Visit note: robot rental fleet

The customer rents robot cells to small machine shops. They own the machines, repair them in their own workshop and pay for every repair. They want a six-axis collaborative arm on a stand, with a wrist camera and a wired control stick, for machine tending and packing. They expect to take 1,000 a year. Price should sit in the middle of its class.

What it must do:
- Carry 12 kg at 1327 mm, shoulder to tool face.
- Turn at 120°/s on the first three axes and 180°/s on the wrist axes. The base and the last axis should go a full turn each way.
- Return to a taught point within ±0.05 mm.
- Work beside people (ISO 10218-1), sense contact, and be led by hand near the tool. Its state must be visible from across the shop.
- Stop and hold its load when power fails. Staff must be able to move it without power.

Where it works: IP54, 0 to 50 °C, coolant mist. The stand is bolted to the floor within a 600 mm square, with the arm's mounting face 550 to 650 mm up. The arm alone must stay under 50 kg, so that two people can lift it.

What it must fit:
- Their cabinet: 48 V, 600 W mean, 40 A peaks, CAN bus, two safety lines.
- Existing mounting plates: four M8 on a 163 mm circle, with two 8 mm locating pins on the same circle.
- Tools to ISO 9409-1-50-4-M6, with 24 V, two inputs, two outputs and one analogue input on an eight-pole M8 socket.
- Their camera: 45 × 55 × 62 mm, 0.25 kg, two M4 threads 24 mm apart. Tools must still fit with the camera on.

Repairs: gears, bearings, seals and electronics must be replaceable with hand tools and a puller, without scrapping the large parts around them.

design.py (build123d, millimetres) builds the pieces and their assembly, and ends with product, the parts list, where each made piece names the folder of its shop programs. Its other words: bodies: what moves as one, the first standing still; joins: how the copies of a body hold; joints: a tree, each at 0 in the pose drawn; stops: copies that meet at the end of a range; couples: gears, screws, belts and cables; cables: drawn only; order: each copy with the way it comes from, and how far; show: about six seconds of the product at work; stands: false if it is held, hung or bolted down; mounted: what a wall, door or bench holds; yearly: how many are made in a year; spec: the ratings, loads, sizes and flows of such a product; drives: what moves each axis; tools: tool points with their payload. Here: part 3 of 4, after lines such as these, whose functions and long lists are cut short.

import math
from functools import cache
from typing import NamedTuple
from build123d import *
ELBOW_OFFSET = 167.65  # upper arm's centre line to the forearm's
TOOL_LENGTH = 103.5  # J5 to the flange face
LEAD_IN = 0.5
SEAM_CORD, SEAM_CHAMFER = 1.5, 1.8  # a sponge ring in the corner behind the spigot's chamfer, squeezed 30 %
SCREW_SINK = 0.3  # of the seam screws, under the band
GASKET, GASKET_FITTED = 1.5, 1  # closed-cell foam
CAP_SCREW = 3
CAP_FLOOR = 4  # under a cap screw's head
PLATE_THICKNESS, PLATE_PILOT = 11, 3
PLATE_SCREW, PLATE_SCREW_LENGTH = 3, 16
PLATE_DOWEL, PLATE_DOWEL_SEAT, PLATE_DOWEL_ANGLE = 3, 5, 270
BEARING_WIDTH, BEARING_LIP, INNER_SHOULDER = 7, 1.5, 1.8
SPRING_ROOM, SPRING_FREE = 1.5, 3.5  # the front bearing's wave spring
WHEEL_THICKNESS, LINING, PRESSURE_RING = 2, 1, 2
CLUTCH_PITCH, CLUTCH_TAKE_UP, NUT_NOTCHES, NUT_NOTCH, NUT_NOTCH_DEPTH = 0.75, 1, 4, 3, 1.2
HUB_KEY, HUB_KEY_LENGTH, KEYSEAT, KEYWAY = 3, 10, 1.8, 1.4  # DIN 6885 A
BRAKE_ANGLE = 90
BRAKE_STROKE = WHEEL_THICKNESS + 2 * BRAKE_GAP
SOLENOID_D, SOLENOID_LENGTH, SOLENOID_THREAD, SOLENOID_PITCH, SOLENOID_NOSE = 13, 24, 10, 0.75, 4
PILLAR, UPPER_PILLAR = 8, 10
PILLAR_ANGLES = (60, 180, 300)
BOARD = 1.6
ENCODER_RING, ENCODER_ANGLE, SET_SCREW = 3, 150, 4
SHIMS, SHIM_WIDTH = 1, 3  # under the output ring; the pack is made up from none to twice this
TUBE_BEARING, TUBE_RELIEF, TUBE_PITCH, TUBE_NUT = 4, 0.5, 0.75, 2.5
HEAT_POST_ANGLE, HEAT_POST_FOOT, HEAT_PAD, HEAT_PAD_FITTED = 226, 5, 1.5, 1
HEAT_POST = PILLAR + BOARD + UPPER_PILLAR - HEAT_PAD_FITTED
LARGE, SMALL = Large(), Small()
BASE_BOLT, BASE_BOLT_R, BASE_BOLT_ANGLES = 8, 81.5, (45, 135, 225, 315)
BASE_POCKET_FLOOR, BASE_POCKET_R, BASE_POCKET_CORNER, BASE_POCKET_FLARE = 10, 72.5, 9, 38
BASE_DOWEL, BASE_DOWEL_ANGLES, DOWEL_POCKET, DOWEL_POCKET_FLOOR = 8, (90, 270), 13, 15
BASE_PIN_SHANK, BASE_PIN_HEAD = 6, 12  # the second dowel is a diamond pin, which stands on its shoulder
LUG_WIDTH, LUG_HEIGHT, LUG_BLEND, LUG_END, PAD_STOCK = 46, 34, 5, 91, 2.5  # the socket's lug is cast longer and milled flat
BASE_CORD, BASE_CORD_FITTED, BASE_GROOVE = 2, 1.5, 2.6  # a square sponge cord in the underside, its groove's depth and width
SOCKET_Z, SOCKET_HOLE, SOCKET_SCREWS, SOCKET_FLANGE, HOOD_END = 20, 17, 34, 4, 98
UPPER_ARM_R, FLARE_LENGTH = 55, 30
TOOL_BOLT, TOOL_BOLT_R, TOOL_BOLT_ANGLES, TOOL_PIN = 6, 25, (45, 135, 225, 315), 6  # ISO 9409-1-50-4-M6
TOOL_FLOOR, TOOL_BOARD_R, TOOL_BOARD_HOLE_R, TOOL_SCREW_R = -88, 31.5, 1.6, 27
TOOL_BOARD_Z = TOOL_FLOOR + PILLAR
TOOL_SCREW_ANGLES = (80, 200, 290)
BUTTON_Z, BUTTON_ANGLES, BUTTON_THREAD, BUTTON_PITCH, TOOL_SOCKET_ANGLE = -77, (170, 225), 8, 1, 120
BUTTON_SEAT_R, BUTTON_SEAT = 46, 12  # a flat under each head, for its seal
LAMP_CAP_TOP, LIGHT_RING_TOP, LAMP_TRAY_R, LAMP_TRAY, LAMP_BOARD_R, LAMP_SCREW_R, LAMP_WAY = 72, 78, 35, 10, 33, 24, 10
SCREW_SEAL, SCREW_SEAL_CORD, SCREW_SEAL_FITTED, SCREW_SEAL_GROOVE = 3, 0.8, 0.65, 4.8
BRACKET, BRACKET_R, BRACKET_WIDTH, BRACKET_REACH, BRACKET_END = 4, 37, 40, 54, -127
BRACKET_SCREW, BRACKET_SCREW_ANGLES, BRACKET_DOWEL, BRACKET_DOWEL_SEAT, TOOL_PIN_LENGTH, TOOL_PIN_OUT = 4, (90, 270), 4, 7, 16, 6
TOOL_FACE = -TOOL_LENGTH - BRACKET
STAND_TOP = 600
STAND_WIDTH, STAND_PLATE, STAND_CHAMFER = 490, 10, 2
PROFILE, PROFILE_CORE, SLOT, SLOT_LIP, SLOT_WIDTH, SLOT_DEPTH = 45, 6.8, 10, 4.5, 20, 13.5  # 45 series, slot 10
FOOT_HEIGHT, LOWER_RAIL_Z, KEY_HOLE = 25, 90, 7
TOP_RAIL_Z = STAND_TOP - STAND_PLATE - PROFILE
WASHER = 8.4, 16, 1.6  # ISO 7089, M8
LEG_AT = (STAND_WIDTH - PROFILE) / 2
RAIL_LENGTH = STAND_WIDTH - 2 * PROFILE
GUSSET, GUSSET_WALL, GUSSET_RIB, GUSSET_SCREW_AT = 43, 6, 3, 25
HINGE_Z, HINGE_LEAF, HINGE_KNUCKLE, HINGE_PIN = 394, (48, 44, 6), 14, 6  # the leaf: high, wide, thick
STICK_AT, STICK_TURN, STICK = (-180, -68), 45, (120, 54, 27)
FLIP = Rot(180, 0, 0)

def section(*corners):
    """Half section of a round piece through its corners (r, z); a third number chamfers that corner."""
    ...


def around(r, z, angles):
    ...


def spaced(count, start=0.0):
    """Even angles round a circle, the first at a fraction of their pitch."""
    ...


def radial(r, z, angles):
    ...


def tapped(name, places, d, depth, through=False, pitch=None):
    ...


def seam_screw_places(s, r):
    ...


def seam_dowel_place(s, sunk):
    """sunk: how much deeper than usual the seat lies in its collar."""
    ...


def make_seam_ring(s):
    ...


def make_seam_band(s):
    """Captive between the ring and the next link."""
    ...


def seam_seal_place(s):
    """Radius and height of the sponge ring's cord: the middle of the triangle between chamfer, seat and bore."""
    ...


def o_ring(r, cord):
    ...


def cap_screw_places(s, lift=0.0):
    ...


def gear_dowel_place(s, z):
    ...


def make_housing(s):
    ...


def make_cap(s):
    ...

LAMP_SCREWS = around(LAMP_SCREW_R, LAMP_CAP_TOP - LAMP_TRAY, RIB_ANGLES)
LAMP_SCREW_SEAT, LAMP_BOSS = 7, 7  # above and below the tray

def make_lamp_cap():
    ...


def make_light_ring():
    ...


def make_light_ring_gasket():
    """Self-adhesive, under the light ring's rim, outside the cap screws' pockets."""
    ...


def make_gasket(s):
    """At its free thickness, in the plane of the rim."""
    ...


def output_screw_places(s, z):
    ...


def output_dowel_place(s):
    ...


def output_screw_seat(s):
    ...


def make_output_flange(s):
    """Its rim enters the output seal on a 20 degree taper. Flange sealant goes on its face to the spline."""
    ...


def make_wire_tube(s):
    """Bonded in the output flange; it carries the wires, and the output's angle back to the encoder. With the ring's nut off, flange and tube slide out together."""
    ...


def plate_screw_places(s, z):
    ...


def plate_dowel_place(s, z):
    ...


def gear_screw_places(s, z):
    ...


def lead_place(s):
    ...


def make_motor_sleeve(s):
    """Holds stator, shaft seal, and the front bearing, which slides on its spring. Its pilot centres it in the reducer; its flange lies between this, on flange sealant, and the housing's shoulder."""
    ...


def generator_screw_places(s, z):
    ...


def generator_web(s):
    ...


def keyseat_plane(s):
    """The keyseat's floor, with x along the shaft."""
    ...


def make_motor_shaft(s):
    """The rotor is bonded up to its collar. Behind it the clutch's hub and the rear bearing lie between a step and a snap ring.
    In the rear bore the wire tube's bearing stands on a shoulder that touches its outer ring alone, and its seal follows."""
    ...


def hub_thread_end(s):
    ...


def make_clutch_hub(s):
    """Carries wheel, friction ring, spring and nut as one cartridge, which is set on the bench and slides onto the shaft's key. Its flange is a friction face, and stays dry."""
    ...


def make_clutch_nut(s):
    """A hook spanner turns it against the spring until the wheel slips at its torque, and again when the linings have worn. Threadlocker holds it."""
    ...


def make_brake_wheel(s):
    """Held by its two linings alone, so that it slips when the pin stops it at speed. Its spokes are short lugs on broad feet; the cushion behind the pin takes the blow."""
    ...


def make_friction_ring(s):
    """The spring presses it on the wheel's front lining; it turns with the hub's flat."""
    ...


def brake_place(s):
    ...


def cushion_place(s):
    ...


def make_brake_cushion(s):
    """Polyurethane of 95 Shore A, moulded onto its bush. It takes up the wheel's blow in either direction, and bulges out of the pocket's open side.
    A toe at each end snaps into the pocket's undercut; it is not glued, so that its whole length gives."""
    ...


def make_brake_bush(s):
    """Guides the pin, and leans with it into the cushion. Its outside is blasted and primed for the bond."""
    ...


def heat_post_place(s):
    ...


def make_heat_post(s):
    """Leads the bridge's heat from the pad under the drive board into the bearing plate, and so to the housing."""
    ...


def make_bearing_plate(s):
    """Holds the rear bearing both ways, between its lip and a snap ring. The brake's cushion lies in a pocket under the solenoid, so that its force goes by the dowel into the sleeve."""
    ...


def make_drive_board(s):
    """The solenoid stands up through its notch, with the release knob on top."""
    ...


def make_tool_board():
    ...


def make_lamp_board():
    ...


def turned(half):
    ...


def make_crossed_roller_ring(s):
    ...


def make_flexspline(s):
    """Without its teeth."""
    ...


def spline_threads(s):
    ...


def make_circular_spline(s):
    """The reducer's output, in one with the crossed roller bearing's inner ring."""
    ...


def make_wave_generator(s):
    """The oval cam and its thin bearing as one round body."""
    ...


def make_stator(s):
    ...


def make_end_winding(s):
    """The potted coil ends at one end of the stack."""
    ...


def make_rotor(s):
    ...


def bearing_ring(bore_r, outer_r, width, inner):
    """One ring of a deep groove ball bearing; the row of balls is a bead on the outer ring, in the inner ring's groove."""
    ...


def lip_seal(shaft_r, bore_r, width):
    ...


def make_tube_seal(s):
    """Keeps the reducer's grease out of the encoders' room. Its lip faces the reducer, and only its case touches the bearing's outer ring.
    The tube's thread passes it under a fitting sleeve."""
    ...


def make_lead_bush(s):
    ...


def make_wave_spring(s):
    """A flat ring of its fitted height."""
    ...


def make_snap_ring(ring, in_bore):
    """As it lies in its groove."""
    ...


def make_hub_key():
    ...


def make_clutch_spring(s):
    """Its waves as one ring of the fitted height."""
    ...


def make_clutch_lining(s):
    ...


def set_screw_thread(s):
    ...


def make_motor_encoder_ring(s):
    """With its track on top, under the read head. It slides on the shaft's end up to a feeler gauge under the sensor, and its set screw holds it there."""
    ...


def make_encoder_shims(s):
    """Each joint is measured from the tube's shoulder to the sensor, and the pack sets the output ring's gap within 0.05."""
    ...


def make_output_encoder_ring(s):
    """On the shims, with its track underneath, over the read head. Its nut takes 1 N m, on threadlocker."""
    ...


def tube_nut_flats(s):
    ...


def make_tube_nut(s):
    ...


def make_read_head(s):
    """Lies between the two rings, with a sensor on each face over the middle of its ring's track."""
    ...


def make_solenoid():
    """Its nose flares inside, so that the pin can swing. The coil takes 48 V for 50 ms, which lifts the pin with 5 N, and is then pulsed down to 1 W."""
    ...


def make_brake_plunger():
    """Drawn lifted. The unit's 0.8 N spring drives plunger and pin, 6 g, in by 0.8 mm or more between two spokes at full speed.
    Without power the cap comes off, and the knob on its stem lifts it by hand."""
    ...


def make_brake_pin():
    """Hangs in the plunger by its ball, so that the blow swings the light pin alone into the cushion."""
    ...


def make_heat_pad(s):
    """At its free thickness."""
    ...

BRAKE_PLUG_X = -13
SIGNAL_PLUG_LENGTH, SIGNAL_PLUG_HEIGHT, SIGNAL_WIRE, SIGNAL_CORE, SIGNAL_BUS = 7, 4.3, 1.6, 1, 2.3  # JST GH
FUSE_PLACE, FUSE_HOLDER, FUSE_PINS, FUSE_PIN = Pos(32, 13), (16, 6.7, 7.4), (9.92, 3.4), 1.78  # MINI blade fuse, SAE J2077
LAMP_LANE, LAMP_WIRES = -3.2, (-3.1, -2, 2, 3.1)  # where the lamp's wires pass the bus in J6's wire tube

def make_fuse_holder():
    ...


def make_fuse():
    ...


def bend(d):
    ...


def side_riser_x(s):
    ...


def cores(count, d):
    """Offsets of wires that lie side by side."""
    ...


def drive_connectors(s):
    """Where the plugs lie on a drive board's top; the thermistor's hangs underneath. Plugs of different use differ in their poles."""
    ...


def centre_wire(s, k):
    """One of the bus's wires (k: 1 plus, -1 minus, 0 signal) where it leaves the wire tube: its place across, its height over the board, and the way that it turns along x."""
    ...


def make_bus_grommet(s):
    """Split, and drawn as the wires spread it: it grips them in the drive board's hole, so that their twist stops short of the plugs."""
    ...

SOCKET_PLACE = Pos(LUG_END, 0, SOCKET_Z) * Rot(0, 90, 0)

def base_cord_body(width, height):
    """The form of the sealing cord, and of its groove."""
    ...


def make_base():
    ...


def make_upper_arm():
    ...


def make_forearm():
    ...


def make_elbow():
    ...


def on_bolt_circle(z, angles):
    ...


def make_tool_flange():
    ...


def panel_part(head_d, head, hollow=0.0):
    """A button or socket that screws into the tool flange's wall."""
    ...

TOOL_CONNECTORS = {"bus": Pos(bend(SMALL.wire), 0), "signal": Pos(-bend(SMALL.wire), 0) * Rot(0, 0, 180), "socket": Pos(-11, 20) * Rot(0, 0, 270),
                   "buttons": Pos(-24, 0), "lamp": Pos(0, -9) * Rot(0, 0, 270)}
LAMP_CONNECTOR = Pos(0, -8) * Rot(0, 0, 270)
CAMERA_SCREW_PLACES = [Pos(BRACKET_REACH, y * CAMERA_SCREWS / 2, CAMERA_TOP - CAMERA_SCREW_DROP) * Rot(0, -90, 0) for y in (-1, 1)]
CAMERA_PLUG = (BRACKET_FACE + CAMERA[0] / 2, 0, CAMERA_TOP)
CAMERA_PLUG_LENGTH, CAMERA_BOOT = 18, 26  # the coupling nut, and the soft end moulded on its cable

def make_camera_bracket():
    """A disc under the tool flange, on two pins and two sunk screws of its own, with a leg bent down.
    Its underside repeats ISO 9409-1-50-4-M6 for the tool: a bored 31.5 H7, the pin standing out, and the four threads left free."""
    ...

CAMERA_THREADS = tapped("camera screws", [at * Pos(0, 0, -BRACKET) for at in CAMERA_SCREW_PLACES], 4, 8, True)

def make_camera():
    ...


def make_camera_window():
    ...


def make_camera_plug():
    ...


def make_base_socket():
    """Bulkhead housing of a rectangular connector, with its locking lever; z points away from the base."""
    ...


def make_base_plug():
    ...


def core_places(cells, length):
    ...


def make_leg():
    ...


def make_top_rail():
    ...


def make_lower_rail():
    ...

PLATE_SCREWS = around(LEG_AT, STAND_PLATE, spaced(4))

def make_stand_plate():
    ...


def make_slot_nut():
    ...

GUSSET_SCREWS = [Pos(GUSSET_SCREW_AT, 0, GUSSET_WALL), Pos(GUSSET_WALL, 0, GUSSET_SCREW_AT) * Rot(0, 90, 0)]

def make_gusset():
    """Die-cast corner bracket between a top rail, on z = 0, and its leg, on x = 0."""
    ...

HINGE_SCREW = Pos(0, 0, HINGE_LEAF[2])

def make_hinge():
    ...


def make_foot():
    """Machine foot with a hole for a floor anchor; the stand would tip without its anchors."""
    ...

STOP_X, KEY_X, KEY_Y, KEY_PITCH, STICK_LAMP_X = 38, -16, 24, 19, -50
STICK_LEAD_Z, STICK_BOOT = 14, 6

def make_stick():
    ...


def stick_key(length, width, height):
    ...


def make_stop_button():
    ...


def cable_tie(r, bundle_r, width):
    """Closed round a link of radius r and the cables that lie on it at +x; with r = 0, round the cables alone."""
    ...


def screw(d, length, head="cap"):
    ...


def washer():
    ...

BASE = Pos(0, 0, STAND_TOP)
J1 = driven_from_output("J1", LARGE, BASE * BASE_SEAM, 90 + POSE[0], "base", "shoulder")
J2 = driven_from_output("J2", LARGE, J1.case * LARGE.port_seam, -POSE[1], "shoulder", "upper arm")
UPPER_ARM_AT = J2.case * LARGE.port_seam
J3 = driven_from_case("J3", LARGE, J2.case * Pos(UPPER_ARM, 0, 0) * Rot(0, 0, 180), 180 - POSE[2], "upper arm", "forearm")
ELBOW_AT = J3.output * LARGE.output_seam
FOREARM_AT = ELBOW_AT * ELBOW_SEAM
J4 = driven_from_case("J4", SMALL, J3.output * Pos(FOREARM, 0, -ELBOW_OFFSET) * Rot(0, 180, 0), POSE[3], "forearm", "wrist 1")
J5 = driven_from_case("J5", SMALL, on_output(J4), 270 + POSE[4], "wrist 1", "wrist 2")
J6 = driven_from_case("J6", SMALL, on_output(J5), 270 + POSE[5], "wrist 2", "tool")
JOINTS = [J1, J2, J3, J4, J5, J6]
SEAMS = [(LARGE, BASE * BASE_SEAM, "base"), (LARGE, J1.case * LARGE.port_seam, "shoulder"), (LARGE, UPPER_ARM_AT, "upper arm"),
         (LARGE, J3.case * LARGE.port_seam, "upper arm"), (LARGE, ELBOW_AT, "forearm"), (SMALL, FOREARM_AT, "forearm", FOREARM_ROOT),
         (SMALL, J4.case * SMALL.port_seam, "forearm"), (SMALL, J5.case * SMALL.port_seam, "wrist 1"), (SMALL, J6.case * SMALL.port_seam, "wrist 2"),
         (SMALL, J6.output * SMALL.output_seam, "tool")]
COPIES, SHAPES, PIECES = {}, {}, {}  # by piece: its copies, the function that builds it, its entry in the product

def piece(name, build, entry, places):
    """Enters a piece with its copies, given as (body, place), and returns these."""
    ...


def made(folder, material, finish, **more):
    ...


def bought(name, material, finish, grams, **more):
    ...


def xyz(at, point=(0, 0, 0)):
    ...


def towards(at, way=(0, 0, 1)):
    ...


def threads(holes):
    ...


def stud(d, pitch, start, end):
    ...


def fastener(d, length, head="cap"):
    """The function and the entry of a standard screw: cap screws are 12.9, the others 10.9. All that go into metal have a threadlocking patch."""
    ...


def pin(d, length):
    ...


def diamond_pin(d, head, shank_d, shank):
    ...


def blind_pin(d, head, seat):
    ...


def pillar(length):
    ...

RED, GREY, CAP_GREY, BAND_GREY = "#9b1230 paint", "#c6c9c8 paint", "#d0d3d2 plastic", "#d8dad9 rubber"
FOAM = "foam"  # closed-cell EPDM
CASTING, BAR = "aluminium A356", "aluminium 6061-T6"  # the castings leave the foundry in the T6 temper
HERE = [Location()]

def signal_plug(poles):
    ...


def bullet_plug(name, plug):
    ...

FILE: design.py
def module_parts(s):
    """The parts of one joint module: role: (piece's name, function, entry, what carries it, places in the module)."""
    n, f, large = s.name, s.name.lower(), s is LARGE
    gear = f"strain wave reducer, hollow hat unit {s.gear} with crossed roller bearing, {s.ratio} to 1, {s.peak} N m peak"
    motor = f"frameless torque motor {2 * s.stator_r} x {s.stack}, bore {2 * s.rotor_bore_r:g}, {s.motor_torque} N m at {s.motor_amps} A, 48 V, with thermistor"
    brake = f"tubular brake solenoid {SOLENOID_D} x {SOLENOID_LENGTH}, 36 ohm, 1 W holding, spring-extended plunger with ball-jointed pin and release knob, stroke {BRAKE_STROKE:g}"
    ball = bought("shielded thin section bearing 6808-2Z C3, 40 x 52 x 7, radial, 3.4 kN", "bearing steel", "steel", 16) if large else {"bought": "BEARING 6805"}
    tube_size = f"{2 * s.tube_r:g} x {2 * s.tube_bearing_r:g}"
    tube_ball = bought(f"sealed thin section bearing {6705 if large else 6702}-2RS C3, {tube_size} x {TUBE_BEARING}", "bearing steel", "steel", 3.5 if large else 1.7)
    bearings, tube_bearing = [Pos(0, 0, s.front_bearing_z), Pos(0, 0, s.rear_bearing_z)], [Pos(0, 0, s.tube_bearing_z)]
    hub_thread, nut_thread = stud(2 * s.wheel_seat_r, CLUTCH_PITCH, s.hub_z, hub_thread_end(s)), tapped("", [Pos(0, 0, s.clutch_nut)], 2 * s.wheel_seat_r, s.clutch_nut, pitch=CLUTCH_PITCH)
    board_top = Pos(0, 0, s.board_z + BOARD)
    plugs = {use: [board_top * at] for use, at in drive_connectors(s).items()}

    def own(name, build):
        return f"{n} {name}", lambda: build(s)

    def grams(big, small):
        return big if large else small

    def snap_ring(seat, r, ring, weight):
        entry = bought(f"flat snap ring without lugs for a {2 * r:g} {seat}, {ring.width} x {ring.thickness}, groove {ring.groove}", "spring steel", "blackened steel", weight, flexible=True)
        return f"{n} {seat} circlip", lambda: make_snap_ring(ring, seat == "bore"), entry

    large_only = {"fuse holder": ("Fuse holder", make_fuse_holder, bought("board holder for a MINI blade fuse, 30 A", "PA6", "black plastic", 1.5), "case", [board_top * FUSE_PLACE])}
    return {
        "housing": (*own("housing", make_housing), made(f"{f}_housing", CASTING, RED, inside="aluminium"), "case", HERE),
        "gasket": (*own("gasket", make_gasket), made(f"{f}_gasket", FOAM, BAND_GREY), "case", [Location(s.rim.offset((GASKET_FITTED - GASKET) / 2))]),
        "cap screws": ("Cap screw", *fastener(CAP_SCREW, 12), "case", cap_screw_places(s, GASKET_FITTED + CAP_FLOOR)),
        "sleeve": (*own("motor sleeve", make_motor_sleeve), made(f"{f}_motor_sleeve", CASTING, "aluminium"), "case", HERE),
        "shaft seal": (f"{n} shaft seal", lambda: lip_seal(s.shaft_r, s.bearing_r, s.shaft_seal),
                       bought(f"rotary shaft seal {2 * s.shaft_r:g} x {2 * s.bearing_r:g} x {s.shaft_seal}, type A, nbr", "rubber NBR", "black rubber", grams(10, 5)),
                       "case", [Pos(0, 0, s.nose_z + s.shaft_seal) * FLIP]),
        "lead bush": (*own("lead bush", make_lead_bush), bought(f"cable grommet for a {s.lead_hole} hole in a {s.sleeve_r - s.stator_r} wall", "rubber NBR", "black rubber", grams(0.2, 0.12)),
                      "case", [lead_place(s)]),
        "outer rings": (f"{n} motor bearing outer ring", lambda: bearing_ring(s.shaft_r, s.bearing_r, BEARING_WIDTH, False), ball, "case", bearings),
        "inner rings": (f"{n} motor bearing inner ring", lambda: bearing_ring(s.shaft_r, s.bearing_r, BEARING_WIDTH, True), ball, "rotor", bearings),
        "stator": (*own("stator", make_stator), bought(motor, "laminated silicon steel", "steel", grams(520, 90)), "case", HERE),
        "windings": (*own("end winding", make_end_winding), bought(motor, "copper, potted", "copper", grams(125, 22)), "case",
                     [Pos(0, 0, s.stack_z) * FLIP, Pos(0, 0, s.stack_z + s.stack)]),
        "rotor": (*own("rotor", make_rotor), bought(motor, "steel ring with neodymium magnets", "nickel", grams(370, 55)), "rotor", HERE),
        "shaft": (*own("motor shaft", make_motor_shaft), made(f"{f}_motor_shaft", "alloy steel 42CrMo4", "steel"), "rotor", HERE),
        "key": ("Clutch key", make_hub_key, bought(f"parallel key DIN6885 A {HUB_KEY} x {HUB_KEY} x {HUB_KEY_LENGTH}, steel C45", "steel C45", "bright steel", 0.66), "rotor", [Location(keyseat_plane(s))]),
        "hub": (*own("clutch hub", make_clutch_hub), made(f"{f}_clutch_hub", "alloy steel 42CrMo4", "blackened steel", threads=[hub_thread]), "rotor", HERE),
        "wheel": (*own("brake wheel", make_brake_wheel), made(f"{f}_brake_wheel", "spring steel", "blackened steel"), "wheel", [Pos(0, 0, s.wheel_z) * Rot(0, 0, BRAKE_ANGLE + 180 / s.spokes)]),
        "linings": (*own("clutch lining", make_clutch_lining), bought(f"moulded friction lining {2 * s.clutch_r:g} x {2 * s.wheel_seat_r + 0.5:g} x {LINING}, dry friction 0.3 to 0.4 on steel", "bakelite", "#5a4632 plastic", grams(1.5, 0.7)),
                    "wheel", [Pos(0, 0, s.wheel_z - LINING), Pos(0, 0, s.wheel_z + WHEEL_THICKNESS)]),
        "friction ring": (*own("friction ring", make_friction_ring), made(f"{f}_friction_ring", "wear steel 450 HB", "blackened steel"), "rotor", [Pos(0, 0, s.pressure_ring_z)]),
        "clutch spring": (*own("clutch spring", make_clutch_spring), bought(f"multi-turn wave spring for a {2 * s.wheel_seat_r:g} shaft, free height {2 * s.clutch_spring:g}, {s.clutch_force} N at {s.clutch_spring:g}",
                                                                           "spring steel", "steel", grams(10, 3)), "rotor", HERE),
        "clutch nut": (*own("clutch nut", make_clutch_nut), made(f"{f}_clutch_nut", "mild steel S235", "blackened steel", threads=threads(nut_thread)), "rotor",
                       [Pos(0, 0, s.clutch_spring_z - s.clutch_nut)]),
        "spring": (*own("wave spring", make_wave_spring), bought(f"bearing preload wave spring for a {2 * s.bearing_r:g} bore, free height {SPRING_FREE}, {s.preload} N at {SPRING_ROOM}",
                                                                 "spring steel", "steel", 2, flexible=True), "case", [Pos(0, 0, s.spring_z)]),
        "bore ring": (*snap_ring("bore", s.bearing_r, s.bore_ring, grams(4.2, 2.9)), "case", [Pos(0, 0, s.rear_bearing_z - s.bore_ring.thickness)]),
        "shaft ring": (*snap_ring("shaft", s.shaft_r, s.shaft_ring, grams(3.5, 1.3)), "rotor", [Pos(0, 0, s.rear_bearing_end)]),
        "plate": (*own("bearing plate", make_bearing_plate), made(f"{f}_bearing_plate", BAR, "aluminium"), "case", HERE),
        "plate screws": ("Bearing plate screw", *fastener(PLATE_SCREW, PLATE_SCREW_LENGTH), "case", plate_screw_places(s, s.plate_top)),
        "plate dowel": ("Bearing plate dowel", *blind_pin(PLATE_DOWEL, PLATE_THICKNESS - PLATE_PILOT - 1, PLATE_DOWEL_SEAT), "case", [plate_dowel_place(s, s.sleeve_end)]),
        "gear dowel": (f"{n} reducer dowel", *blind_pin(s.dowel, s.sleeve_flange + s.brim - 1, s.dowel_seat), "case", [gear_dowel_place(s, s.shoulder_z) * FLIP]),
        "roller ring": (*own("crossed roller ring", make_crossed_roller_ring), bought(gear, "bearing steel", "grey steel", grams(940, 260)), "case", HERE),
        "flexspline": (*own("flexspline", make_flexspline), bought(gear, "alloy steel", "steel", grams(260, 75)), "case", HERE),
        "spline": (*own("circular spline", make_circular_spline), bought(gear, "bearing steel", "bright steel", grams(1420, 370), threads=threads(spline_threads(s))), "output", HERE),
        "generator": (*own("wave generator", make_wave_generator), bought(gear, "alloy steel", "bright steel", grams(450, 105)), "rotor", HERE),
        "gear screws": (f"{n} reducer screw", *fastener(s.gear_screw, s.gear_screw_length), "case", gear_screw_places(s, s.ring_z)),
        "generator screws": (f"{n} wave generator screw", *fastener(s.generator_screw, s.generator_screw_length), "rotor", generator_screw_places(s, s.generator_z - generator_web(s))),
        "output seal": (f"{n} output seal", lambda: lip_seal(s.spigot_r, s.seal_r, s.output_seal),
                        bought(f"narrow rotary shaft seal {2 * s.spigot_r} x {2 * s.seal_r:g} x {s.output_seal}, nbr", "rubber NBR", "black rubber", grams(35, 12)),
                        "case", [Pos(0, 0, LEAD_IN - s.mouth)]),
        "output dowel": (f"{n} output dowel", *blind_pin(s.dowel, s.dowel_length / 2 - 0.5, s.output_dowel_seat), "output", [output_dowel_place(s)]),
        "flange": (*own("output flange", make_output_flange), made(f"{f}_output_flange", BAR, "#8d8f8c anodised aluminium"), "output", HERE),
        "tube": (*own("wire tube", make_wire_tube), made(f"{f}_wire_tube", BAR, "#8d8f8c anodised aluminium"), "output", HERE),
        "output screws": (f"{n} output screw", *fastener(s.gear_screw, s.output_screw_length), "output", output_screw_places(s, output_screw_seat(s))),
        "tube seal": (*own("tube seal", make_tube_seal), bought(f"narrow lip seal, type G, {tube_size} x {s.tube_seal}, nbr", "rubber NBR", "black rubber", grams(1.3, 0.5)), "rotor", [Pos(0, 0, s.tube_seal_z)]),
        "tube outer ring": (f"{n} tube bearing outer ring", lambda: bearing_ring(s.tube_r, s.tube_bearing_r, TUBE_BEARING, False), tube_ball, "rotor", tube_bearing),
        "tube inner ring": (f"{n} tube bearing inner ring", lambda: bearing_ring(s.tube_r, s.tube_bearing_r, TUBE_BEARING, True), tube_ball, "output", tube_bearing),
        "motor encoder": (*own("motor encoder ring", make_motor_encoder_ring), bought(f"magnetic encoder ring {2 * s.encoder_r}, absolute in one turn, hub bore {2 * s.shaft_r:g}", "steel", "black magnetic track on steel",
                                                                                     grams(45, 22), threads=threads(set_screw_thread(s))), "rotor", HERE),
        "set screw": ("Encoder set screw", *fastener(3, SET_SCREW, "set"), "rotor", radial(s.shaft_r + SET_SCREW, s.set_screw_z, [0])),
        "shims": (*own("encoder shims", make_encoder_shims), bought(f"shim rings {2 * s.tube_pilot_r:g} x {2 * (s.tube_pilot_r + SHIM_WIDTH):g}, a pack of {SHIMS} from steps of 0.1, steel", "steel", "steel",
                                                                    grams(2, 1.2)), "output", [Pos(0, 0, s.output_ring_z)]),
        "output encoder": (*own("output encoder ring", make_output_encoder_ring), bought(f"absolute magnetic encoder ring {2 * s.encoder_r}, 19 bit, bore {2 * s.tube_pilot_r:g}", "steel", "black magnetic track on steel",
                                                                                        grams(33, 15)), "output", [Pos(0, 0, s.output_ring_z)]),
        "tube nut": (*own("tube nut", make_tube_nut), bought(f"hex lock nut M{2 * s.tube_pilot_r:g}x{TUBE_PITCH}, {tube_nut_flats(s):g} across flats, {TUBE_NUT} high", "brass", "nickel", grams(3.8, 2),
                                                            threads=threads(tapped("", [Pos(0, 0, TUBE_NUT)], 2 * s.tube_pilot_r, TUBE_NUT, pitch=TUBE_PITCH))), "output", [Pos(0, 0, s.output_ring_z + ENCODER_RING)]),
        "solenoid": ("Brake solenoid", make_solenoid, bought(brake, "steel", "zinc steel", 20, threads=[stud(SOLENOID_THREAD, SOLENOID_PITCH, 0, -SOLENOID_NOSE)]), "case", [brake_place(s)]),
        "brake pin": ("Brake pin", make_brake_pin, bought(brake, "hardened steel", "bright steel", 3.2), "pin", [brake_place(s)]),
        "plunger": ("Brake plunger", make_brake_plunger, bought(brake, "steel", "bright steel", 2.8), "pin", [brake_place(s)]),
        "cushion": (*own("brake cushion", make_brake_cushion), made(f"{f}_brake_cushion", "rubber PU", "#c98a2b rubber"), "case", [cushion_place(s)]),
        "brake bush": (*own("brake bush", make_brake_bush), made(f"{f}_brake_bush", "phosphor bronze", "bronze"), "case", [cushion_place(s)]),
        "heat post": (*own("heat post", make_heat_post), made(f"{f}_heat_post", BAR, "aluminium"), "case", [heat_post_place(s)]),
        "post screw": ("Heat post screw", *fastener(PLATE_SCREW, 12), "case", [heat_post_place(s) * Pos(0, 0, HEAT_POST_FOOT)]),
        "heat pad": (*own("heat pad", make_heat_pad), bought(f"self-adhesive insulating thermal gap pad {s.heat_post} x {HEAT_PAD}, 3 W/m K, 30 Shore 00", "silicone", "#7f9fc4 rubber", grams(1.9, 0.5)),
                     "case", [heat_post_place(s) * Pos(0, 0, HEAT_POST)]),
        "lower pillars": (*pillar(PILLAR), "case", around(s.pillar_r, s.plate_top, PILLAR_ANGLES)),
        "read head": (*own("encoder read head", make_read_head), bought(f"two-sided magnetic encoder read head {2 * s.pillar_r + 8}, 3.3 V, with self-powered turn counter", "glass epoxy", "#1c4f9c plastic", grams(22, 8)),
                      "case", [Pos(0, 0, s.head_z)]),
        "upper pillars": (*pillar(UPPER_PILLAR), "case", around(s.pillar_r, s.head_z + BOARD, PILLAR_ANGLES)),
        "board": (*own("drive board", make_drive_board), made(f"{f}_drive_board", "FR4", "#1d6b3c plastic"), "case", [Pos(0, 0, s.board_z)]),
        "power plugs": (*bullet_plug(f"{n} power connector", s.bus_plug), "case", plugs["centre"] + plugs["side"]),
        "motor plug": (*bullet_plug(f"{n} motor connector", s.motor_plug), "case", plugs["motor"]),
        "signal plugs": (*signal_plug(5), "case", plugs["centre signal"] + plugs["side signal"]),
        "encoder plug": (*signal_plug(8), "case", plugs["encoder"]),
        "brake plug": (*signal_plug(2), "case", plugs["brake"]),
        "thermistor plug": (*signal_plug(3), "case", plugs["thermistor"]),
        "board screws": ("Board screw", *fastener(3, 6, "button"), "case", around(s.pillar_r, s.board_z + BOARD, PILLAR_ANGLES)),
        "grommet": (*own("bus grommet", make_bus_grommet), bought(f"split cable grommet for a {2 * s.board_hole_r:g} hole in a {BOARD} panel", "rubber NBR", "black rubber", grams(1.3, 0.5)), "case", [board_top]),
        **(large_only if large else {}),
    }


BOARD_SOCKETS = "power plugs", "motor plug", "signal plugs", "encoder plug", "brake plug", "fuse holder"


def enter_module(joint):
    carriers = {"case": (joint.case_body, joint.case), "output": (joint.output_body, joint.output), "rotor": (joint.rotor_body, joint.case),
                "wheel": (joint.wheel_body, joint.case), "pin": (f"{joint.name} brake pin", joint.case)}
    s, parts = joint.size, {}
    for role, (name, build, entry, carrier, places) in module_parts(s).items():
        body, frame = carriers[carrier]
        parts[role] = piece(name, build, entry, [(body, frame * at) for at in places])
    lid = ("Lamp cap", make_lamp_cap, made("lamp_cap", "PC", CAP_GREY)) if joint is J6 else (f"{s.name} cap", lambda: make_cap(s), made(f"{s.name.lower()}_cap", "PC", CAP_GREY))
    parts["cap"] = piece(*lid, [carriers["case"]])
    for holder in parts.get("fuse holder", []):
        name, amps, colour = ("Wrist fuse", 15, "#3f7fd0 plastic") if joint is J3 else ("Bus fuse", 30, "#3fa060 plastic")
        parts["fuse"] = piece(name, make_fuse, bought(f"MINI blade fuse {amps} A, 58 V", "PA6", colour, 0.6), [(holder.body, holder.at * Pos(0, 0, FUSE_HOLDER[2]))])
    return parts


def enter_seam(s, at, body, sunk=0):
    n, f, (seal_r, seal_z) = s.name, s.name.lower(), seam_seal_place(s)
    return {
        "seal": piece(f"{n} seam seal", lambda: o_ring(seal_r, SEAM_CORD), bought(f"ring of closed-cell sponge cord {SEAM_CORD}, {2 * s.spigot_r} outside", FOAM, "black rubber", round(seal_r / 200, 1)),
                      [(body, at * Pos(0, 0, seal_z - sunk))]),
        "ring": piece(f"{n} seam ring", lambda: make_seam_ring(s), made(f"{f}_seam_ring", BAR, "polished aluminium"), [(body, at)]),
        "band": piece(f"{n} seam band", lambda: make_seam_band(s), made(f"{f}_seam_band", "rubber EPDM", BAND_GREY), [(body, at)]),
        "dowel": piece(f"{n} seam dowel", *blind_pin(s.dowel, s.dowel_length / 2 - 0.5, s.dowel_seat), [(body, at * seam_dowel_place(s, sunk))]),
        "screws": piece(f"{n} seam screw", *fastener(s.seam_screw, s.seam_screw_length, "sunk"), [(body, at * place) for place in seam_screw_places(s, s.band_seat_r - SCREW_SINK)]),
    }


def on(body, frame, places=HERE):
    return [(body, frame * at) for at in places]


MODULE = {joint.name: enter_module(joint) for joint in JOINTS}
SEAM = [enter_seam(*seam) for seam in SEAMS]

piece("Base", make_base, made("base", CASTING, GREY), on("base", BASE))
piece("Base cord", lambda: base_cord_body(BASE_CORD, BASE_CORD), bought(f"self-adhesive closed-cell sponge cord {BASE_CORD} x {BASE_CORD}, 510 long", FOAM, "black rubber", 0.5),
      on("base", BASE * Pos(0, 0, (BASE_CORD_FITTED - BASE_CORD) / 2)))
M8_WASHER = "Washer", washer, {"bought": "ISO7089 M8", "finish": "zinc steel"}
BASE_WASHERS = piece(*M8_WASHER, on("base", BASE, around(BASE_BOLT_R, BASE_POCKET_FLOOR, BASE_BOLT_ANGLES)))
piece("Base bolt", lambda: screw(BASE_BOLT, 20), {"bought": f"ISO4762 M{BASE_BOLT}x20", "finish": "zinc steel"}, [("base", copy.at * Pos(0, 0, WASHER[2])) for copy in BASE_WASHERS])
piece("Base dowel", *pin(BASE_DOWEL, 24), on("base", BASE, around(BASE_BOLT_R, 1 - STAND_PLATE, BASE_DOWEL_ANGLES[:1])))
piece("Base diamond pin", *diamond_pin(BASE_DOWEL, BASE_PIN_HEAD, BASE_PIN_SHANK, STAND_PLATE), on("base", BASE, around(BASE_BOLT_R, 0, BASE_DOWEL_ANGLES[1:])))
CONNECTOR = "latched rectangular connector, 48 V 40 A and five signal poles"
piece("Base socket", make_base_socket, bought(CONNECTOR, "zinc die casting", "zinc steel", 70), on("base", BASE * SOCKET_PLACE))
piece("Base plug", make_base_plug, bought(CONNECTOR, "zinc die casting", "#a9acaa paint", 110), on("base", BASE * SOCKET_PLACE))
piece("Socket screw", *fastener(3, 10), on("base", BASE * SOCKET_PLACE, [Pos(0, y * SOCKET_SCREWS / 2, SOCKET_FLANGE) for y in (-1, 1)]))
piece("Upper arm", make_upper_arm, made("upper_arm", CASTING, GREY), on("upper arm", UPPER_ARM_AT))
piece("Elbow", make_elbow, made("elbow", CASTING, GREY), on("forearm", ELBOW_AT))
piece("Forearm", make_forearm, made("forearm", CASTING, GREY), on("forearm", FOREARM_AT))

LAMP_BOARD_AT = J6.case * Pos(0, 0, LAMP_CAP_TOP - LAMP_TRAY)
piece("Lamp board", make_lamp_board, made("lamp_board", "FR4", "white plastic"), on("wrist 2", LAMP_BOARD_AT))
piece("Light ring gasket", make_light_ring_gasket, made("light_ring_gasket", FOAM, BAND_GREY), on("wrist 2", J6.case * Pos(0, 0, LAMP_CAP_TOP)))
piece("Screw seal", lambda: o_ring((SCREW_SEAL + SCREW_SEAL_CORD) / 2, SCREW_SEAL_CORD), {"bought": f"ORING {SCREW_SEAL}x{SCREW_SEAL_CORD}"},
      on("wrist 2", J6.case, [at * Pos(0, 0, LAMP_SCREW_SEAT - SCREW_SEAL_FITTED / 2) for at in LAMP_SCREWS]))
piece("Light ring", make_light_ring, made("light_ring", "PC", "#f4f6f4 plastic"), on("wrist 2", J6.case))
piece("Light ring screw", lambda: screw(2.9, 13, "pan"), {"bought": "TAPPING 2.9x13"}, on("wrist 2", J6.case, [at * Pos(0, 0, LAMP_SCREW_SEAT) for at in LAMP_SCREWS]))
LAMP_PLUG = piece(*signal_plug(4), on("wrist 2", LAMP_BOARD_AT * Pos(0, 0, BOARD) * LAMP_CONNECTOR))

TOOL_BOARD_TOP = J6.output * Pos(0, 0, TOOL_BOARD_Z + BOARD)
piece("Tool flange", make_tool_flange, made("tool_flange", BAR, "#bfc2c1 anodised aluminium"), on("tool", J6.output))
piece("Tool board", make_tool_board, made("tool_board", "FR4", "#1d6b3c plastic"), on("tool", J6.output * Pos(0, 0, TOOL_BOARD_Z)))
TOOL_PILLARS = piece(*pillar(PILLAR), on("tool", J6.output, around(TOOL_SCREW_R, TOOL_FLOOR, TOOL_SCREW_ANGLES)))
TOOL_SCREWS = piece("Board screw", *fastener(3, 6, "button"), on("tool", TOOL_BOARD_TOP, around(TOOL_SCREW_R, 0, TOOL_SCREW_ANGLES)))
# No two plugs on the tool board are alike: the buttons' four wires take the middle of six poles.
TOOL_PLUG_KINDS = {"bus": bullet_plug("Small power connector", SMALL.bus_plug), "signal": signal_plug(5), "socket": signal_plug(8), "buttons": signal_plug(6), "lamp": signal_plug(4)}
TOOL_PLUGS = [copy for use, kind in TOOL_PLUG_KINDS.items() for copy in piece(*kind, on("tool", TOOL_BOARD_TOP * TOOL_CONNECTORS[use]))]
PANEL_THREAD = [stud(BUTTON_THREAD, BUTTON_PITCH, 0, -9)]
piece("Guide button", lambda: panel_part(11, 1.5), bought("sealed push button M8, 24 V", "stainless steel", "stainless steel", 4, threads=PANEL_THREAD),
      on("tool", J6.output, radial(BUTTON_SEAT_R, BUTTON_Z, BUTTON_ANGLES)))
piece("Tool socket", lambda: panel_part(10, 4, 6.5), bought("sealed M8 circular panel socket, 8 poles, 24 V", "brass", "nickel", 5, threads=PANEL_THREAD),
      on("tool", J6.output, radial(BUTTON_SEAT_R, BUTTON_Z, [TOOL_SOCKET_ANGLE])))

CAMERA_NAME = "wrist camera 5 Mpx with ring light, Ethernet, 24 V"
piece("Camera bracket", make_camera_bracket, made("camera_bracket", "aluminium 5052-H32", "#bfc2c1 anodised aluminium"), on("tool", J6.output))
piece("Tool pin", *pin(TOOL_PIN, TOOL_PIN_LENGTH), on("tool", J6.output, on_bolt_circle(TOOL_FACE - TOOL_PIN_OUT + TOOL_PIN_LENGTH, [0])))
piece("Bracket dowel", *blind_pin(BRACKET_DOWEL, BRACKET - 0.5, BRACKET_DOWEL_SEAT), on("tool", J6.output, on_bolt_circle(-TOOL_LENGTH, [180])))
piece("Bracket screw", *fastener(BRACKET_SCREW, 10, "sunk"), on("tool", J6.output, on_bolt_circle(TOOL_FACE + SCREW_SINK, BRACKET_SCREW_ANGLES)))
piece("Camera", make_camera, bought(CAMERA_NAME, "aluminium", "#cfd1d2 paint", 230, threads=threads(CAMERA_THREADS)), on("tool", J6.output))
piece("Camera window", make_camera_window, bought(CAMERA_NAME, "glass", "black plastic", 12), on("tool", J6.output))
piece("Camera plug", make_camera_plug, bought(CAMERA_NAME, "brass", "nickel", 12), on("tool", J6.output * Pos(CAMERA_PLUG)))
piece("Camera screw", *fastener(4, 10), on("tool", J6.output, CAMERA_SCREW_PLACES))

SIDES = [Rot(0, 0, angle) for angle in spaced(4)]
RAIL = Pos(LEG_AT, RAIL_LENGTH / 2, 0) * Rot(90, 0, 0)
TOP_RAILS = [side * Pos(0, 0, TOP_RAIL_Z) * RAIL for side in SIDES]
LOWER_RAILS = [side * Pos(0, 0, LOWER_RAIL_Z) * RAIL for side in SIDES]
PROFILE_ENTRY = "aluminium 6063-T6", "#c4c7c8 anodised aluminium"
piece("Foot", make_foot, bought("machine foot M8 with floor anchor plate", "zinc die casting", "zinc steel", 180, threads=[stud(8, 1.25, FOOT_HEIGHT, FOOT_HEIGHT + 20)]),
      [("base", side * Pos(LEG_AT, LEG_AT) * Rot(0, 0, 45)) for side in SIDES])
piece("Leg", make_leg, made("leg", *PROFILE_ENTRY), [("base", side * Pos(LEG_AT, LEG_AT, FOOT_HEIGHT)) for side in SIDES])
piece("Top rail", make_top_rail, made("top_rail", *PROFILE_ENTRY), on("base", Location(), TOP_RAILS))
piece("Lower rail", make_lower_rail, made("lower_rail", *PROFILE_ENTRY), on("base", Location(), LOWER_RAILS))
RAIL_WASHERS = {rail.name: piece(*M8_WASHER, on("base", rail.at, [at * Pos(0, 0, SLOT_LIP) for at in core_places(cells, RAIL_LENGTH)]))
                for name, cells in (("Lower rail", 1), ("Top rail", 2)) for rail in COPIES[name]}
RAIL_SCREWS = {rail: piece("Rail screw", *fastener(8, 25, "button"), [("base", copy.at * Pos(0, 0, WASHER[2])) for copy in washers]) for rail, washers in RAIL_WASHERS.items()}
STAND_PLATE_AT = Pos(0, 0, STAND_TOP - STAND_PLATE)
piece("Stand plate", make_stand_plate, made("stand_plate", "mild steel S235", "#c9c6b6 nickel"), on("base", STAND_PLATE_AT))
SLOT_NUT = "Slot nut", make_slot_nut, bought("T-slot nut for profile, slot 10, M8, steel", "steel", "zinc steel", 15, threads=threads(tapped("", [Pos(0, 0, 1.8)], 8, 9.3)))
PLATE_NUTS = piece(*SLOT_NUT, on("base", STAND_PLATE_AT, [at * Pos(0, 0, -STAND_PLATE - SLOT_LIP) * Rot(0, 0, 90) for at in PLATE_SCREWS]))

piece("Stand plate screw", *fastener(8, 22, "sunk"), on("base", STAND_PLATE_AT * Pos(0, 0, -SCREW_SINK), PLATE_SCREWS))


def enter_gusset(at):
    """A corner bracket, its nuts and its screws: the first of each in the rail, the second in the leg."""
    return (piece("Corner bracket", make_gusset, bought("corner bracket 45 x 45 for profile, slot 10", "aluminium", "#3a3c3d paint", 55), on("base", at)),
            piece(*SLOT_NUT, on("base", at, [place * Pos(0, 0, -GUSSET_WALL - SLOT_LIP) for place in GUSSET_SCREWS])),
            piece("Corner screw", *fastener(8, 16, "button"), on("base", at, GUSSET_SCREWS)))


GUSSETS = {rail.name: [enter_gusset(rail.at * Location(Plane((0, -PROFILE, z), x_dir=(0, 0, way), z_dir=(0, -1, 0)))) for z, way in ((0, 1), (RAIL_LENGTH, -1))] for rail in COPIES["Top rail"]}

HINGE_AT = Location(Plane((-STAND_WIDTH / 2, LEG_AT, HINGE_Z), x_dir=(0, 0, 1), z_dir=(-1, 0, 0)))
piece("Door hinge", make_hinge, bought("lift-off hinge for profile 45, slot 10, frame half with pin", "zinc die casting", "zinc steel", 105), on("base", HINGE_AT))
HINGE_NUT = piece(*SLOT_NUT, on("base", HINGE_AT * Pos(0, 0, -SLOT_LIP)))
piece("Hinge screw", *fastener(8, 16, "sunk"), on("base", HINGE_AT * HINGE_SCREW * Pos(0, 0, -SCREW_SINK)))

STICK_NAME = "wired control stick with two-channel emergency stop, 24 V"
STICK_PLACE = BASE * Pos(STICK_AT) * Rot(0, 0, STICK_TURN)
STICK_TOP = STICK_PLACE * Pos(0, 0, STICK[2])
piece("Stick case", make_stick, bought(STICK_NAME, "ABS", "#17181a plastic", 140), on("base", STICK_PLACE))
piece("Stop collar", lambda: turned(section((0, 0), (17, 0), (17, 3), (14, 7), (0, 7))), bought(STICK_NAME, "ABS", "#e8c81e plastic", 6), on("base", STICK_TOP * Pos(STOP_X, 0)))
piece("Stop button", make_stop_button, bought(STICK_NAME, "ABS", "#dc3a34 plastic", 12), on("base", STICK_TOP * Pos(STOP_X, 0, 7)))
piece("Stick key", lambda: stick_key(12, 18, 2), bought(STICK_NAME, "PC", "#d9d9dc plastic", 0.5), on("base", STICK_TOP * Pos(KEY_X, 0), GridLocations(KEY_PITCH, KEY_Y, 3, 2).locations))
piece("Stick lamp", lambda: stick_key(4, 20, 0.8), bought(STICK_NAME, "PC", "#7fe08a plastic", 0.1), on("base", STICK_TOP * Pos(STICK_LAMP_X, 0)))

# The camera's cables lie along the links: BUNDLE is the radius that they fill.
BUNDLE, SAG, TIE_WIDTH = 6.5, 2, 4.8
FOREARM_TIES, FOREARM_LANE = (396, 145), 192  # distances from J3, and the cables' angle round the link
UPPER_ARM_TIES, UPPER_ARM_LANE = (248, 233), 198
FOREARM_AXIS = J3.output * Pos(0, 0, -ELBOW_OFFSET) * Location(Plane.YZ)
UPPER_ARM_AXIS = J2.case * Location(Plane.YZ) * Rot(0, 0, 90)


def lane(body, axis, angle, r, along):
    """A station of the bundle: it touches the link at the ties, and hangs off it between them."""
    return body, axis * Rot(0, 0, angle), (r + BUNDLE + SAG * (along not in FOREARM_TIES + UPPER_ARM_TIES), 0, along)


def on_forearm(along):
    return lane("forearm", FOREARM_AXIS, FOREARM_LANE, SMALL.seam_r, along)


def on_upper_arm(along):
    return lane("upper arm", UPPER_ARM_AXIS, UPPER_ARM_LANE, UPPER_ARM_R, along)


def stations(body, frame, *points):
    return [(body, frame, point) for point in points]


def headed(run, start=None, end=None):
    """Gives each station of a loose run (body, frame, point) its place in the product and the way that the run goes there."""
    points = [(frame * Pos(point)).position for _, frame, point in run]
    steps = [(b - a).normalized() for a, b in zip(points, points[1:])]
    ways = [Vector(start or steps[0]), *[(a + b).normalized() for a, b in zip(steps, steps[1:])], Vector(end or steps[-1])]
    return [(body, point, way) for (body, _, _), point, way in zip(run, points, ways)]


BUNDLE_RUN = [*stations("tool", J6.output, (119, 21, -30), (121, 19, -62), (123, 42, -122)),
              *stations("forearm", J3.output, (588, -151, -174.5), (529, -142, -176.5), (458, -86, -178.5)),
              *[on_forearm(along) for along in (FOREARM_TIES[0], 335, 268, 205, FOREARM_TIES[1])],
              *stations("forearm", J3.output, (80, -58, -174.5), (5, -76, -160.5)),
              *stations("upper arm", J2.case, (470, 25, -118), (398, 44, -82)),
              *[on_upper_arm(along) for along in (300, 268, *UPPER_ARM_TIES)],
              *stations("upper arm", J2.case, (180, 16, -72), (123, 38, -96)), *stations("base", BASE, (82, 8, 250.5))]
BLACK_TIES = (1, 8, 12, 16, 21)  # the stations at which the cables are tied to each other


def arm_ties(name, r, station, distances):
    entry = bought("cable tie 4.8 x 450, nylon, 220 N", "PA6", "white plastic", 2, flexible=True)
    return piece(name, lambda: cable_tie(r, BUNDLE, TIE_WIDTH), entry, [(body, frame * Pos(0, 0, point[2])) for body, frame, point in map(station, distances)])


arm_ties("Forearm tie", SMALL.seam_r, on_forearm, FOREARM_TIES)
arm_ties("Upper arm tie", UPPER_ARM_R, on_upper_arm, UPPER_ARM_TIES)
piece("Bundle tie", lambda: cable_tie(0, BUNDLE - 0.2, TIE_WIDTH), bought("cable tie 4.8 x 120, nylon, 220 N", "PA6", "black plastic", 0.5, flexible=True),
      [(body, Location(Plane(point, x_dir=way.cross(Vector(0, 1, 0)), z_dir=way)) * Pos(0.2 - BUNDLE, 0, 0))
       for body, point, way in [headed(BUNDLE_RUN)[k] for k in BLACK_TIES]])


# ================================================================ cables
def leg(body, frame, *marks):
    """Stations of a cable, each a point and the way that the cable goes there, in the frame given."""
    return [(body, (frame * Pos(point)).position, Vector(towards(frame, way))) for point, way in marks]


def back(run):
    return [(body, point, -way) for body, point, way in reversed(run)]


def cable(d, finish, run):
    return {"d": d, "finish": finish, "through": [[body, [round(v, 2) for v in point], [round(v, 4) for v in way]] for body, point, way in run]}


X, Y, Z = Vector(1, 0, 0), Vector(0, 1, 0), Vector(0, 0, 1)


def plug_z(s, height):
    return s.board_z + BOARD + height / 2


def through_tube(joint, k, pitch):
    """From the board's centre plug, through its grommet and down the wire tube to the output flange's face; the wires twist along the tube."""
    s = joint.size
    (y, height, way), r = centre_wire(s, k), bend(s.wire)
    z, entry = s.board_z + BOARD + height, drive_connectors(s)["centre"].position.X
    return (leg(joint.case_body, joint.case, ((way * entry, y, z), -way * X), ((way * r, y, z), -way * X), ((0, y, z - r), -Z), ((0, y, s.shaft_end - 5), -Z))
            + leg(joint.output_body, joint.output, ((0, k * pitch, 10 - s.face), -Z)))


def through_port(joint, k):
    """From the port's seat, up beside the motor sleeve, to the board's side plugs."""
    s = joint.size
    (y, height, way), r, x = centre_wire(s, k), bend(s.wire), side_riser_x(s)
    z, end = s.board_z + BOARD + height, way * s.side_plug_y - y
    return leg(joint.case_body, joint.case, ((s.port, -y, 0), -X), ((s.cable_r, -y, s.port - s.cable_r), Z), ((x, end, z - r), Z), ((x - r, end, z), -X))


def bus_sections(k):
    """One of the three bus wires, k = -1, 0 or 1, in its seven plugged sections, each with its diameter."""
    big, small = (s.bus_plug.pitch / 2 for s in (LARGE, SMALL))
    thick, thin = (s.wire if k else SIGNAL_BUS for s in (LARGE, SMALL))
    from_socket = leg("base", BASE, ((LUG_END - 6, k * big, SOCKET_Z), -X), ((SOCKET_Z, k * big, SOCKET_Z), -X), ((0, k * big, 2 * SOCKET_Z), Z))
    round_elbow = leg("forearm", J3.output, ((0, k * small, 40 - ELBOW_OFFSET), -Z), ((40, k * small, -ELBOW_OFFSET), X))
    (y, height, way), turn = centre_wire(SMALL, k), bend(SMALL.wire)
    low = TOOL_BOARD_Z + BOARD + height
    to_tool = leg("tool", J6.output, ((0, y, low + turn), -Z), ((way * turn, y, low), way * X))
    return [(thick, from_socket + back(through_tube(J1, k, big))),
            (thick, back(through_port(J1, k)) + back(through_tube(J2, k, big))),
            (thick, back(through_port(J2, k)) + through_port(J3, k)),
            (thin, through_tube(J3, k, small) + round_elbow + through_port(J4, k)),
            (thin, through_tube(J4, k, small) + through_port(J5, k)),
            (thin, through_tube(J5, k, small) + through_port(J6, k)),
            (thin, through_tube(J6, k, small) + to_tool)]


def module_leads(joint):
    """Three motor wires, the thermistor's lead and the encoders' lead, each round the edge of the drive board to its plug, and the solenoid's two wires."""
    s, plugs = joint.size, drive_connectors(joint.size)

    def lead(d, finish, start, out, plug, height, across=0.0):
        """It leaves its start along out, rises beside the board and turns back into its plug."""
        end, r = (Pos(0, 0, s.board_z + BOARD) * plug * Pos(0, across, height / 2)).position, bend(d)
        top = end + out * (s.cable_r - end.dot(out))
        foot = top + Z * (start[1] - end.Z)
        marks = [(foot - out * (s.cable_r - start[0]), out), (foot - out * r, out), (foot + Z * r, Z), (top - Z * r, Z), (top - out * r, -out)]
        return cable(d, finish, leg(joint.case_body, joint.case, *marks, *([] if marks[-1][0] == end else [(end, -out)])))

    def brake_wire(x):
        z, plug, r = plug_z(s, SIGNAL_PLUG_HEIGHT), plugs["brake"].position, -BRAKE_PLUG_X / 2
        start = s.brake_r + SOLENOID_D / 2
        marks = [((x, start, z), Y), ((-r, max(start, plug.Y) + r + x, z), -X), ((plug.X - x, plug.Y, z), -Y)]
        return cable(SIGNAL_CORE, "yellow plastic", leg(joint.case_body, joint.case, *marks))

    winding = s.stator_r - 2.5, s.lead_z
    return [*[lead(s.motor_lead, "blue plastic", winding, -Y, plugs["motor"], s.motor_plug.height, y) for y in cores(3, s.motor_lead)],
            lead(SIGNAL_CORE, "white plastic", winding, -Y, plugs["thermistor"], SIGNAL_PLUG_HEIGHT), *map(brake_wire, cores(2, SIGNAL_CORE)),
            lead(SIGNAL_WIRE, "grey plastic", (s.pillar_r + 3.5, s.head_z + BOARD + 1.5), X.rotate(Axis.Z, ENCODER_ANGLE), plugs["encoder"], SIGNAL_PLUG_HEIGHT)]


def tool_leads():
    """Two wires for each guide button, the tool socket's lead, and the lamp's supply and three returns through J6's wire tube."""
    z, r, inner = TOOL_BOARD_Z + BOARD + SIGNAL_PLUG_HEIGHT / 2, bend(SIGNAL_WIRE), BUTTON_SEAT_R - 9

    def panel_lead(d, angle, plug, at_panel=0.0, at_plug=0.0):
        """That of the far button goes round by the wall."""
        panel = Rot(0, 0, angle) * Pos(inner, at_panel, BUTTON_Z)
        way, bow = Vector(towards(panel, -X)), [((-24 - at_panel, -15, z + 1), (-0.6, 0.8, 0)), ((-29 - at_panel, -6, z), Y)] if angle == BUTTON_ANGLES[1] else []
        return cable(d, "grey plastic", leg("tool", J6.output, (panel.position, way), (panel.position + way * 4, way), *bow, (xyz(plug, (0, at_plug, z)), towards(plug, X))))

    def lamp_lead(y, x, finish):
        plug, top = TOOL_CONNECTORS["lamp"].position, LAMP_CAP_TOP - LAMP_TRAY + BOARD + SIGNAL_PLUG_HEIGHT / 2
        return cable(SIGNAL_CORE, finish, leg("tool", J6.output, (plug + X * x + Z * z, Y), ((LAMP_LANE, y, z + 2.5 * r), Z), ((LAMP_LANE, y, 10 - SMALL.face), Z))
                     + leg("wrist 2", J6.case, ((LAMP_LANE, y, SMALL.shaft_end), Z), ((LAMP_LANE, y, plug_z(SMALL, 2)), Z), ((x, 0, top - 8), Z), (LAMP_CONNECTOR.position + X * x + Z * top, -Y)))

    poles, pair = iter(cores(4, SIGNAL_CORE)[::-1]), cores(2, SIGNAL_CORE)
    return [*[panel_lead(SIGNAL_CORE, angle, TOOL_CONNECTORS["buttons"], y, next(poles)) for angle in BUTTON_ANGLES for y in pair],
            panel_lead(SIGNAL_WIRE, TOOL_SOCKET_ANGLE, TOOL_CONNECTORS["socket"]), *map(lamp_lead, LAMP_WIRES, cores(4, SIGNAL_CORE), ("white plastic", "red plastic", "green plastic", "blue plastic"))]


def camera_cable(d, angle, start, end, slack=()):
    """One cable of the bundle, with its own way from the camera and its own way down through the stand. slack: stations where it bows out of the bundle, and how far."""
    head, tail = stations("tool", J6.output, *start), stations("base", BASE, *end)
    run = headed(head + BUNDLE_RUN + tail, towards(J6.output), -Z)
    for k in range(len(head), len(head) + len(BUNDLE_RUN)):
        body, point, way = run[k]
        across = Plane(point, x_dir=way.cross(Y), z_dir=way).location * Rot(0, 0, angle)
        run[k] = body, (across * Pos(BUNDLE - 0.1 - d / 2, 0, 0)).position + X * dict(slack).get(k - len(head), 0), way
    return cable(d, "white plastic", run)


def outside_cables():
    """The camera's four cables, the robot's supply and the stick's lead. The spare length of each thin cable hangs in a loop at the wrist."""
    x, y, z = CAMERA_PLUG
    mains = [(LUG_END + HOOD_END, 0, SOCKET_Z), (230, -52, 30), (192, -134, 45), (120, -178, 52), (55, -182, 38), (28, -180, -5), (26, -180, -80)]
    stick = [xyz(BASE.inverse() * STICK_PLACE, (STICK[0] / 2 + STICK_BOOT, 0, STICK_LEAD_Z)), (-113, -15, 21), (-93, -39, 36), (-62, -88, 55), (-25, -129, 55), (8, -147, 30), (20, -148, -5), (22, -148, -80)]
    boot = [(x, y, z + CAMERA_PLUG_LENGTH), (x, y, z + CAMERA_PLUG_LENGTH + CAMERA_BOOT)]
    return [
        cable(13, "#e4e4de plastic", headed(stations("tool", J6.output, *boot))),
        camera_cable(6, 0, [*boot, (83, 4, 4), (100, 15, 24), (117, 21, 2)], [(111, -58, 219), (116, -115, 165), (79, -148, 100), (24, -163, 45), (2, -165, -5), (0, -165, -80)]),
        camera_cable(5, 120, [(x - 8, y + 16, z), (x - 4, y + 20, -20), (88, 24, 12), (106, 28, 18), (117, 26, -4)],
                     [(121, -55, 222), (150, -117, 164), (118, -151, 104), (52, -163, 37), (22, -164, -5), (18, -164, -80)]),
        camera_cable(3, 235, [(x + 10, y + 14, z), (94, 15, -20), (98, 4, 14), (104, -26, 6), (106, -43, -26), (101, -63, -62), (95, -97, -90), (95, -86, -108), (95, -64, -74),
                              (96, -28, -24), (110, 4, 2)], [(76, -42, 234), (26, -107, 177), (-3, -152, 104), (-16, -171, 43), (-18, -172, -5), (-18, -172, -80)], [(13, 8), (14, 22)]),
        camera_cable(3, 190, [(x + 2, y + 17, z), (89, 27, -24), (91, 18, 4), (99, -8, 8), (101, -30, -24), (97, -56, -62), (90, -68, -96), (89, -84, -110), (89, -93, -90), (90, -58, -44),
                              (92, -34, 2), (104, -6, 20), (113, 12, 4)], [(84, -46, 232), (48, -112, 172), (14, -152, 102), (-8, -170, 43), (-11, -174, -5), (-11, -174, -80)], [(13, 4), (14, 12)]),
        cable(11, "#d6d6d2 plastic", headed(stations("base", BASE, *mains), X, -Z)),
        cable(5, "black rubber", headed(stations("base", BASE, *stick), towards(STICK_PLACE, X), -Z)),
    ]


# ================================================================ joins and order of assembly
def names(*groups):
    return [copy.name for group in groups for copy in (COPIES[group] if isinstance(group, str) else group)]


def module_joins(p):
    """Nothing is bonded across a joint: reducer, seals and bearings come out with screws and a puller. With the shaft's circlip off and the plate pulled, the clutch slides off its key."""
    pairs = [("stator", "sleeve", "glue"), ("rotor", "shaft", "glue"), ("linings", "wheel", "glue"), ("tube", "flange", "glue"), ("heat pad", "heat post", "glue"),
             ("shaft seal", "sleeve", "press"), ("lead bush", "sleeve", "press"), ("output seal", "housing", "press"), ("inner rings", "shaft", "press"), ("key", "shaft", "press"),
             ("tube seal", "shaft", "press"), ("tube outer ring", "shaft", "press"), ("gear dowel", "housing", "glue"), ("output dowel", "flange", "glue"),
             ("cushion", "brake bush", "overmould"), ("cushion", "plate", "snap"),
             ("plate dowel", "sleeve", "glue"), ("grommet", "board", "press"), ("fuse", "fuse holder", "press"), *[(role, "board", "solder") for role in (*BOARD_SOCKETS, "thermistor plug")]]
    return [[copy.name, p[host][0].name, how] for role, host, how in pairs for copy in p.get(role, [])]


def collar_pieces():
    housings = [MODULE[name]["housing"][0].name for name in ("J1", "J2", "J3", "J4", "J5", "J6")]
    return ["Base-1", *housings[:3], "Elbow-1", "Elbow-1", *housings[3:], "Tool flange-1"]


def all_joins():
    joins = [join for parts in MODULE.values() for join in module_joins(parts)]
    for seam, collar in zip(SEAM, collar_pieces()):
        joins += [[seam[role][0].name, collar, "glue"] for role in ("dowel", "ring")]
    for copies, host, how in ((TOOL_PLUGS, "Tool board-1", "solder"), (LAMP_PLUG, "Lamp board-1", "solder"), ("Base dowel", "Stand plate-1", "press"), ("Tool pin", "Tool flange-1", "press"),
                              ("Base diamond pin", "Stand plate-1", "glue"), ("Base cord", "Base-1", "glue"), ("Bracket dowel", "Tool flange-1", "glue"), ("Light ring gasket", "Lamp cap-1", "glue"), ("Forearm", "Elbow-1", "glue"),
                              ("Forearm tie", "Forearm-1", "tie"), ("Upper arm tie", "Upper arm-1", "tie"), ("Stick case", "Stand plate-1", "rests")):
        joins += [[name, host, how] for name in names(copies)]
    return joins


def put(what, frame=Location(), way=Z, travel=40):
    return {"put": [what] if what[0] == "@" else names(what), "from": towards(frame, way), "travel": travel}


def first(what):
    return {"put": [what] if what[0] == "@" else names(what)}


def group(name, *steps):
    return {"group": name, "steps": list(steps)}


def one_by_one(copies, travel=30):
    """Screws that each come down their own axis."""
    return [put([copy], copy.at, Z, travel) for copy in copies]


def seam_fittings(k):
    at = SEAMS[k][1]
    return [put(SEAM[k]["ring"], at, Z, 20), put(SEAM[k]["dowel"], at, Z, 25), put(SEAM[k]["seal"], at, Z, 20)]


def seam_closed(k):
    return [*one_by_one(SEAM[k]["screws"], 20), {**first(SEAM[k]["band"]), "in_place": "opened"}]
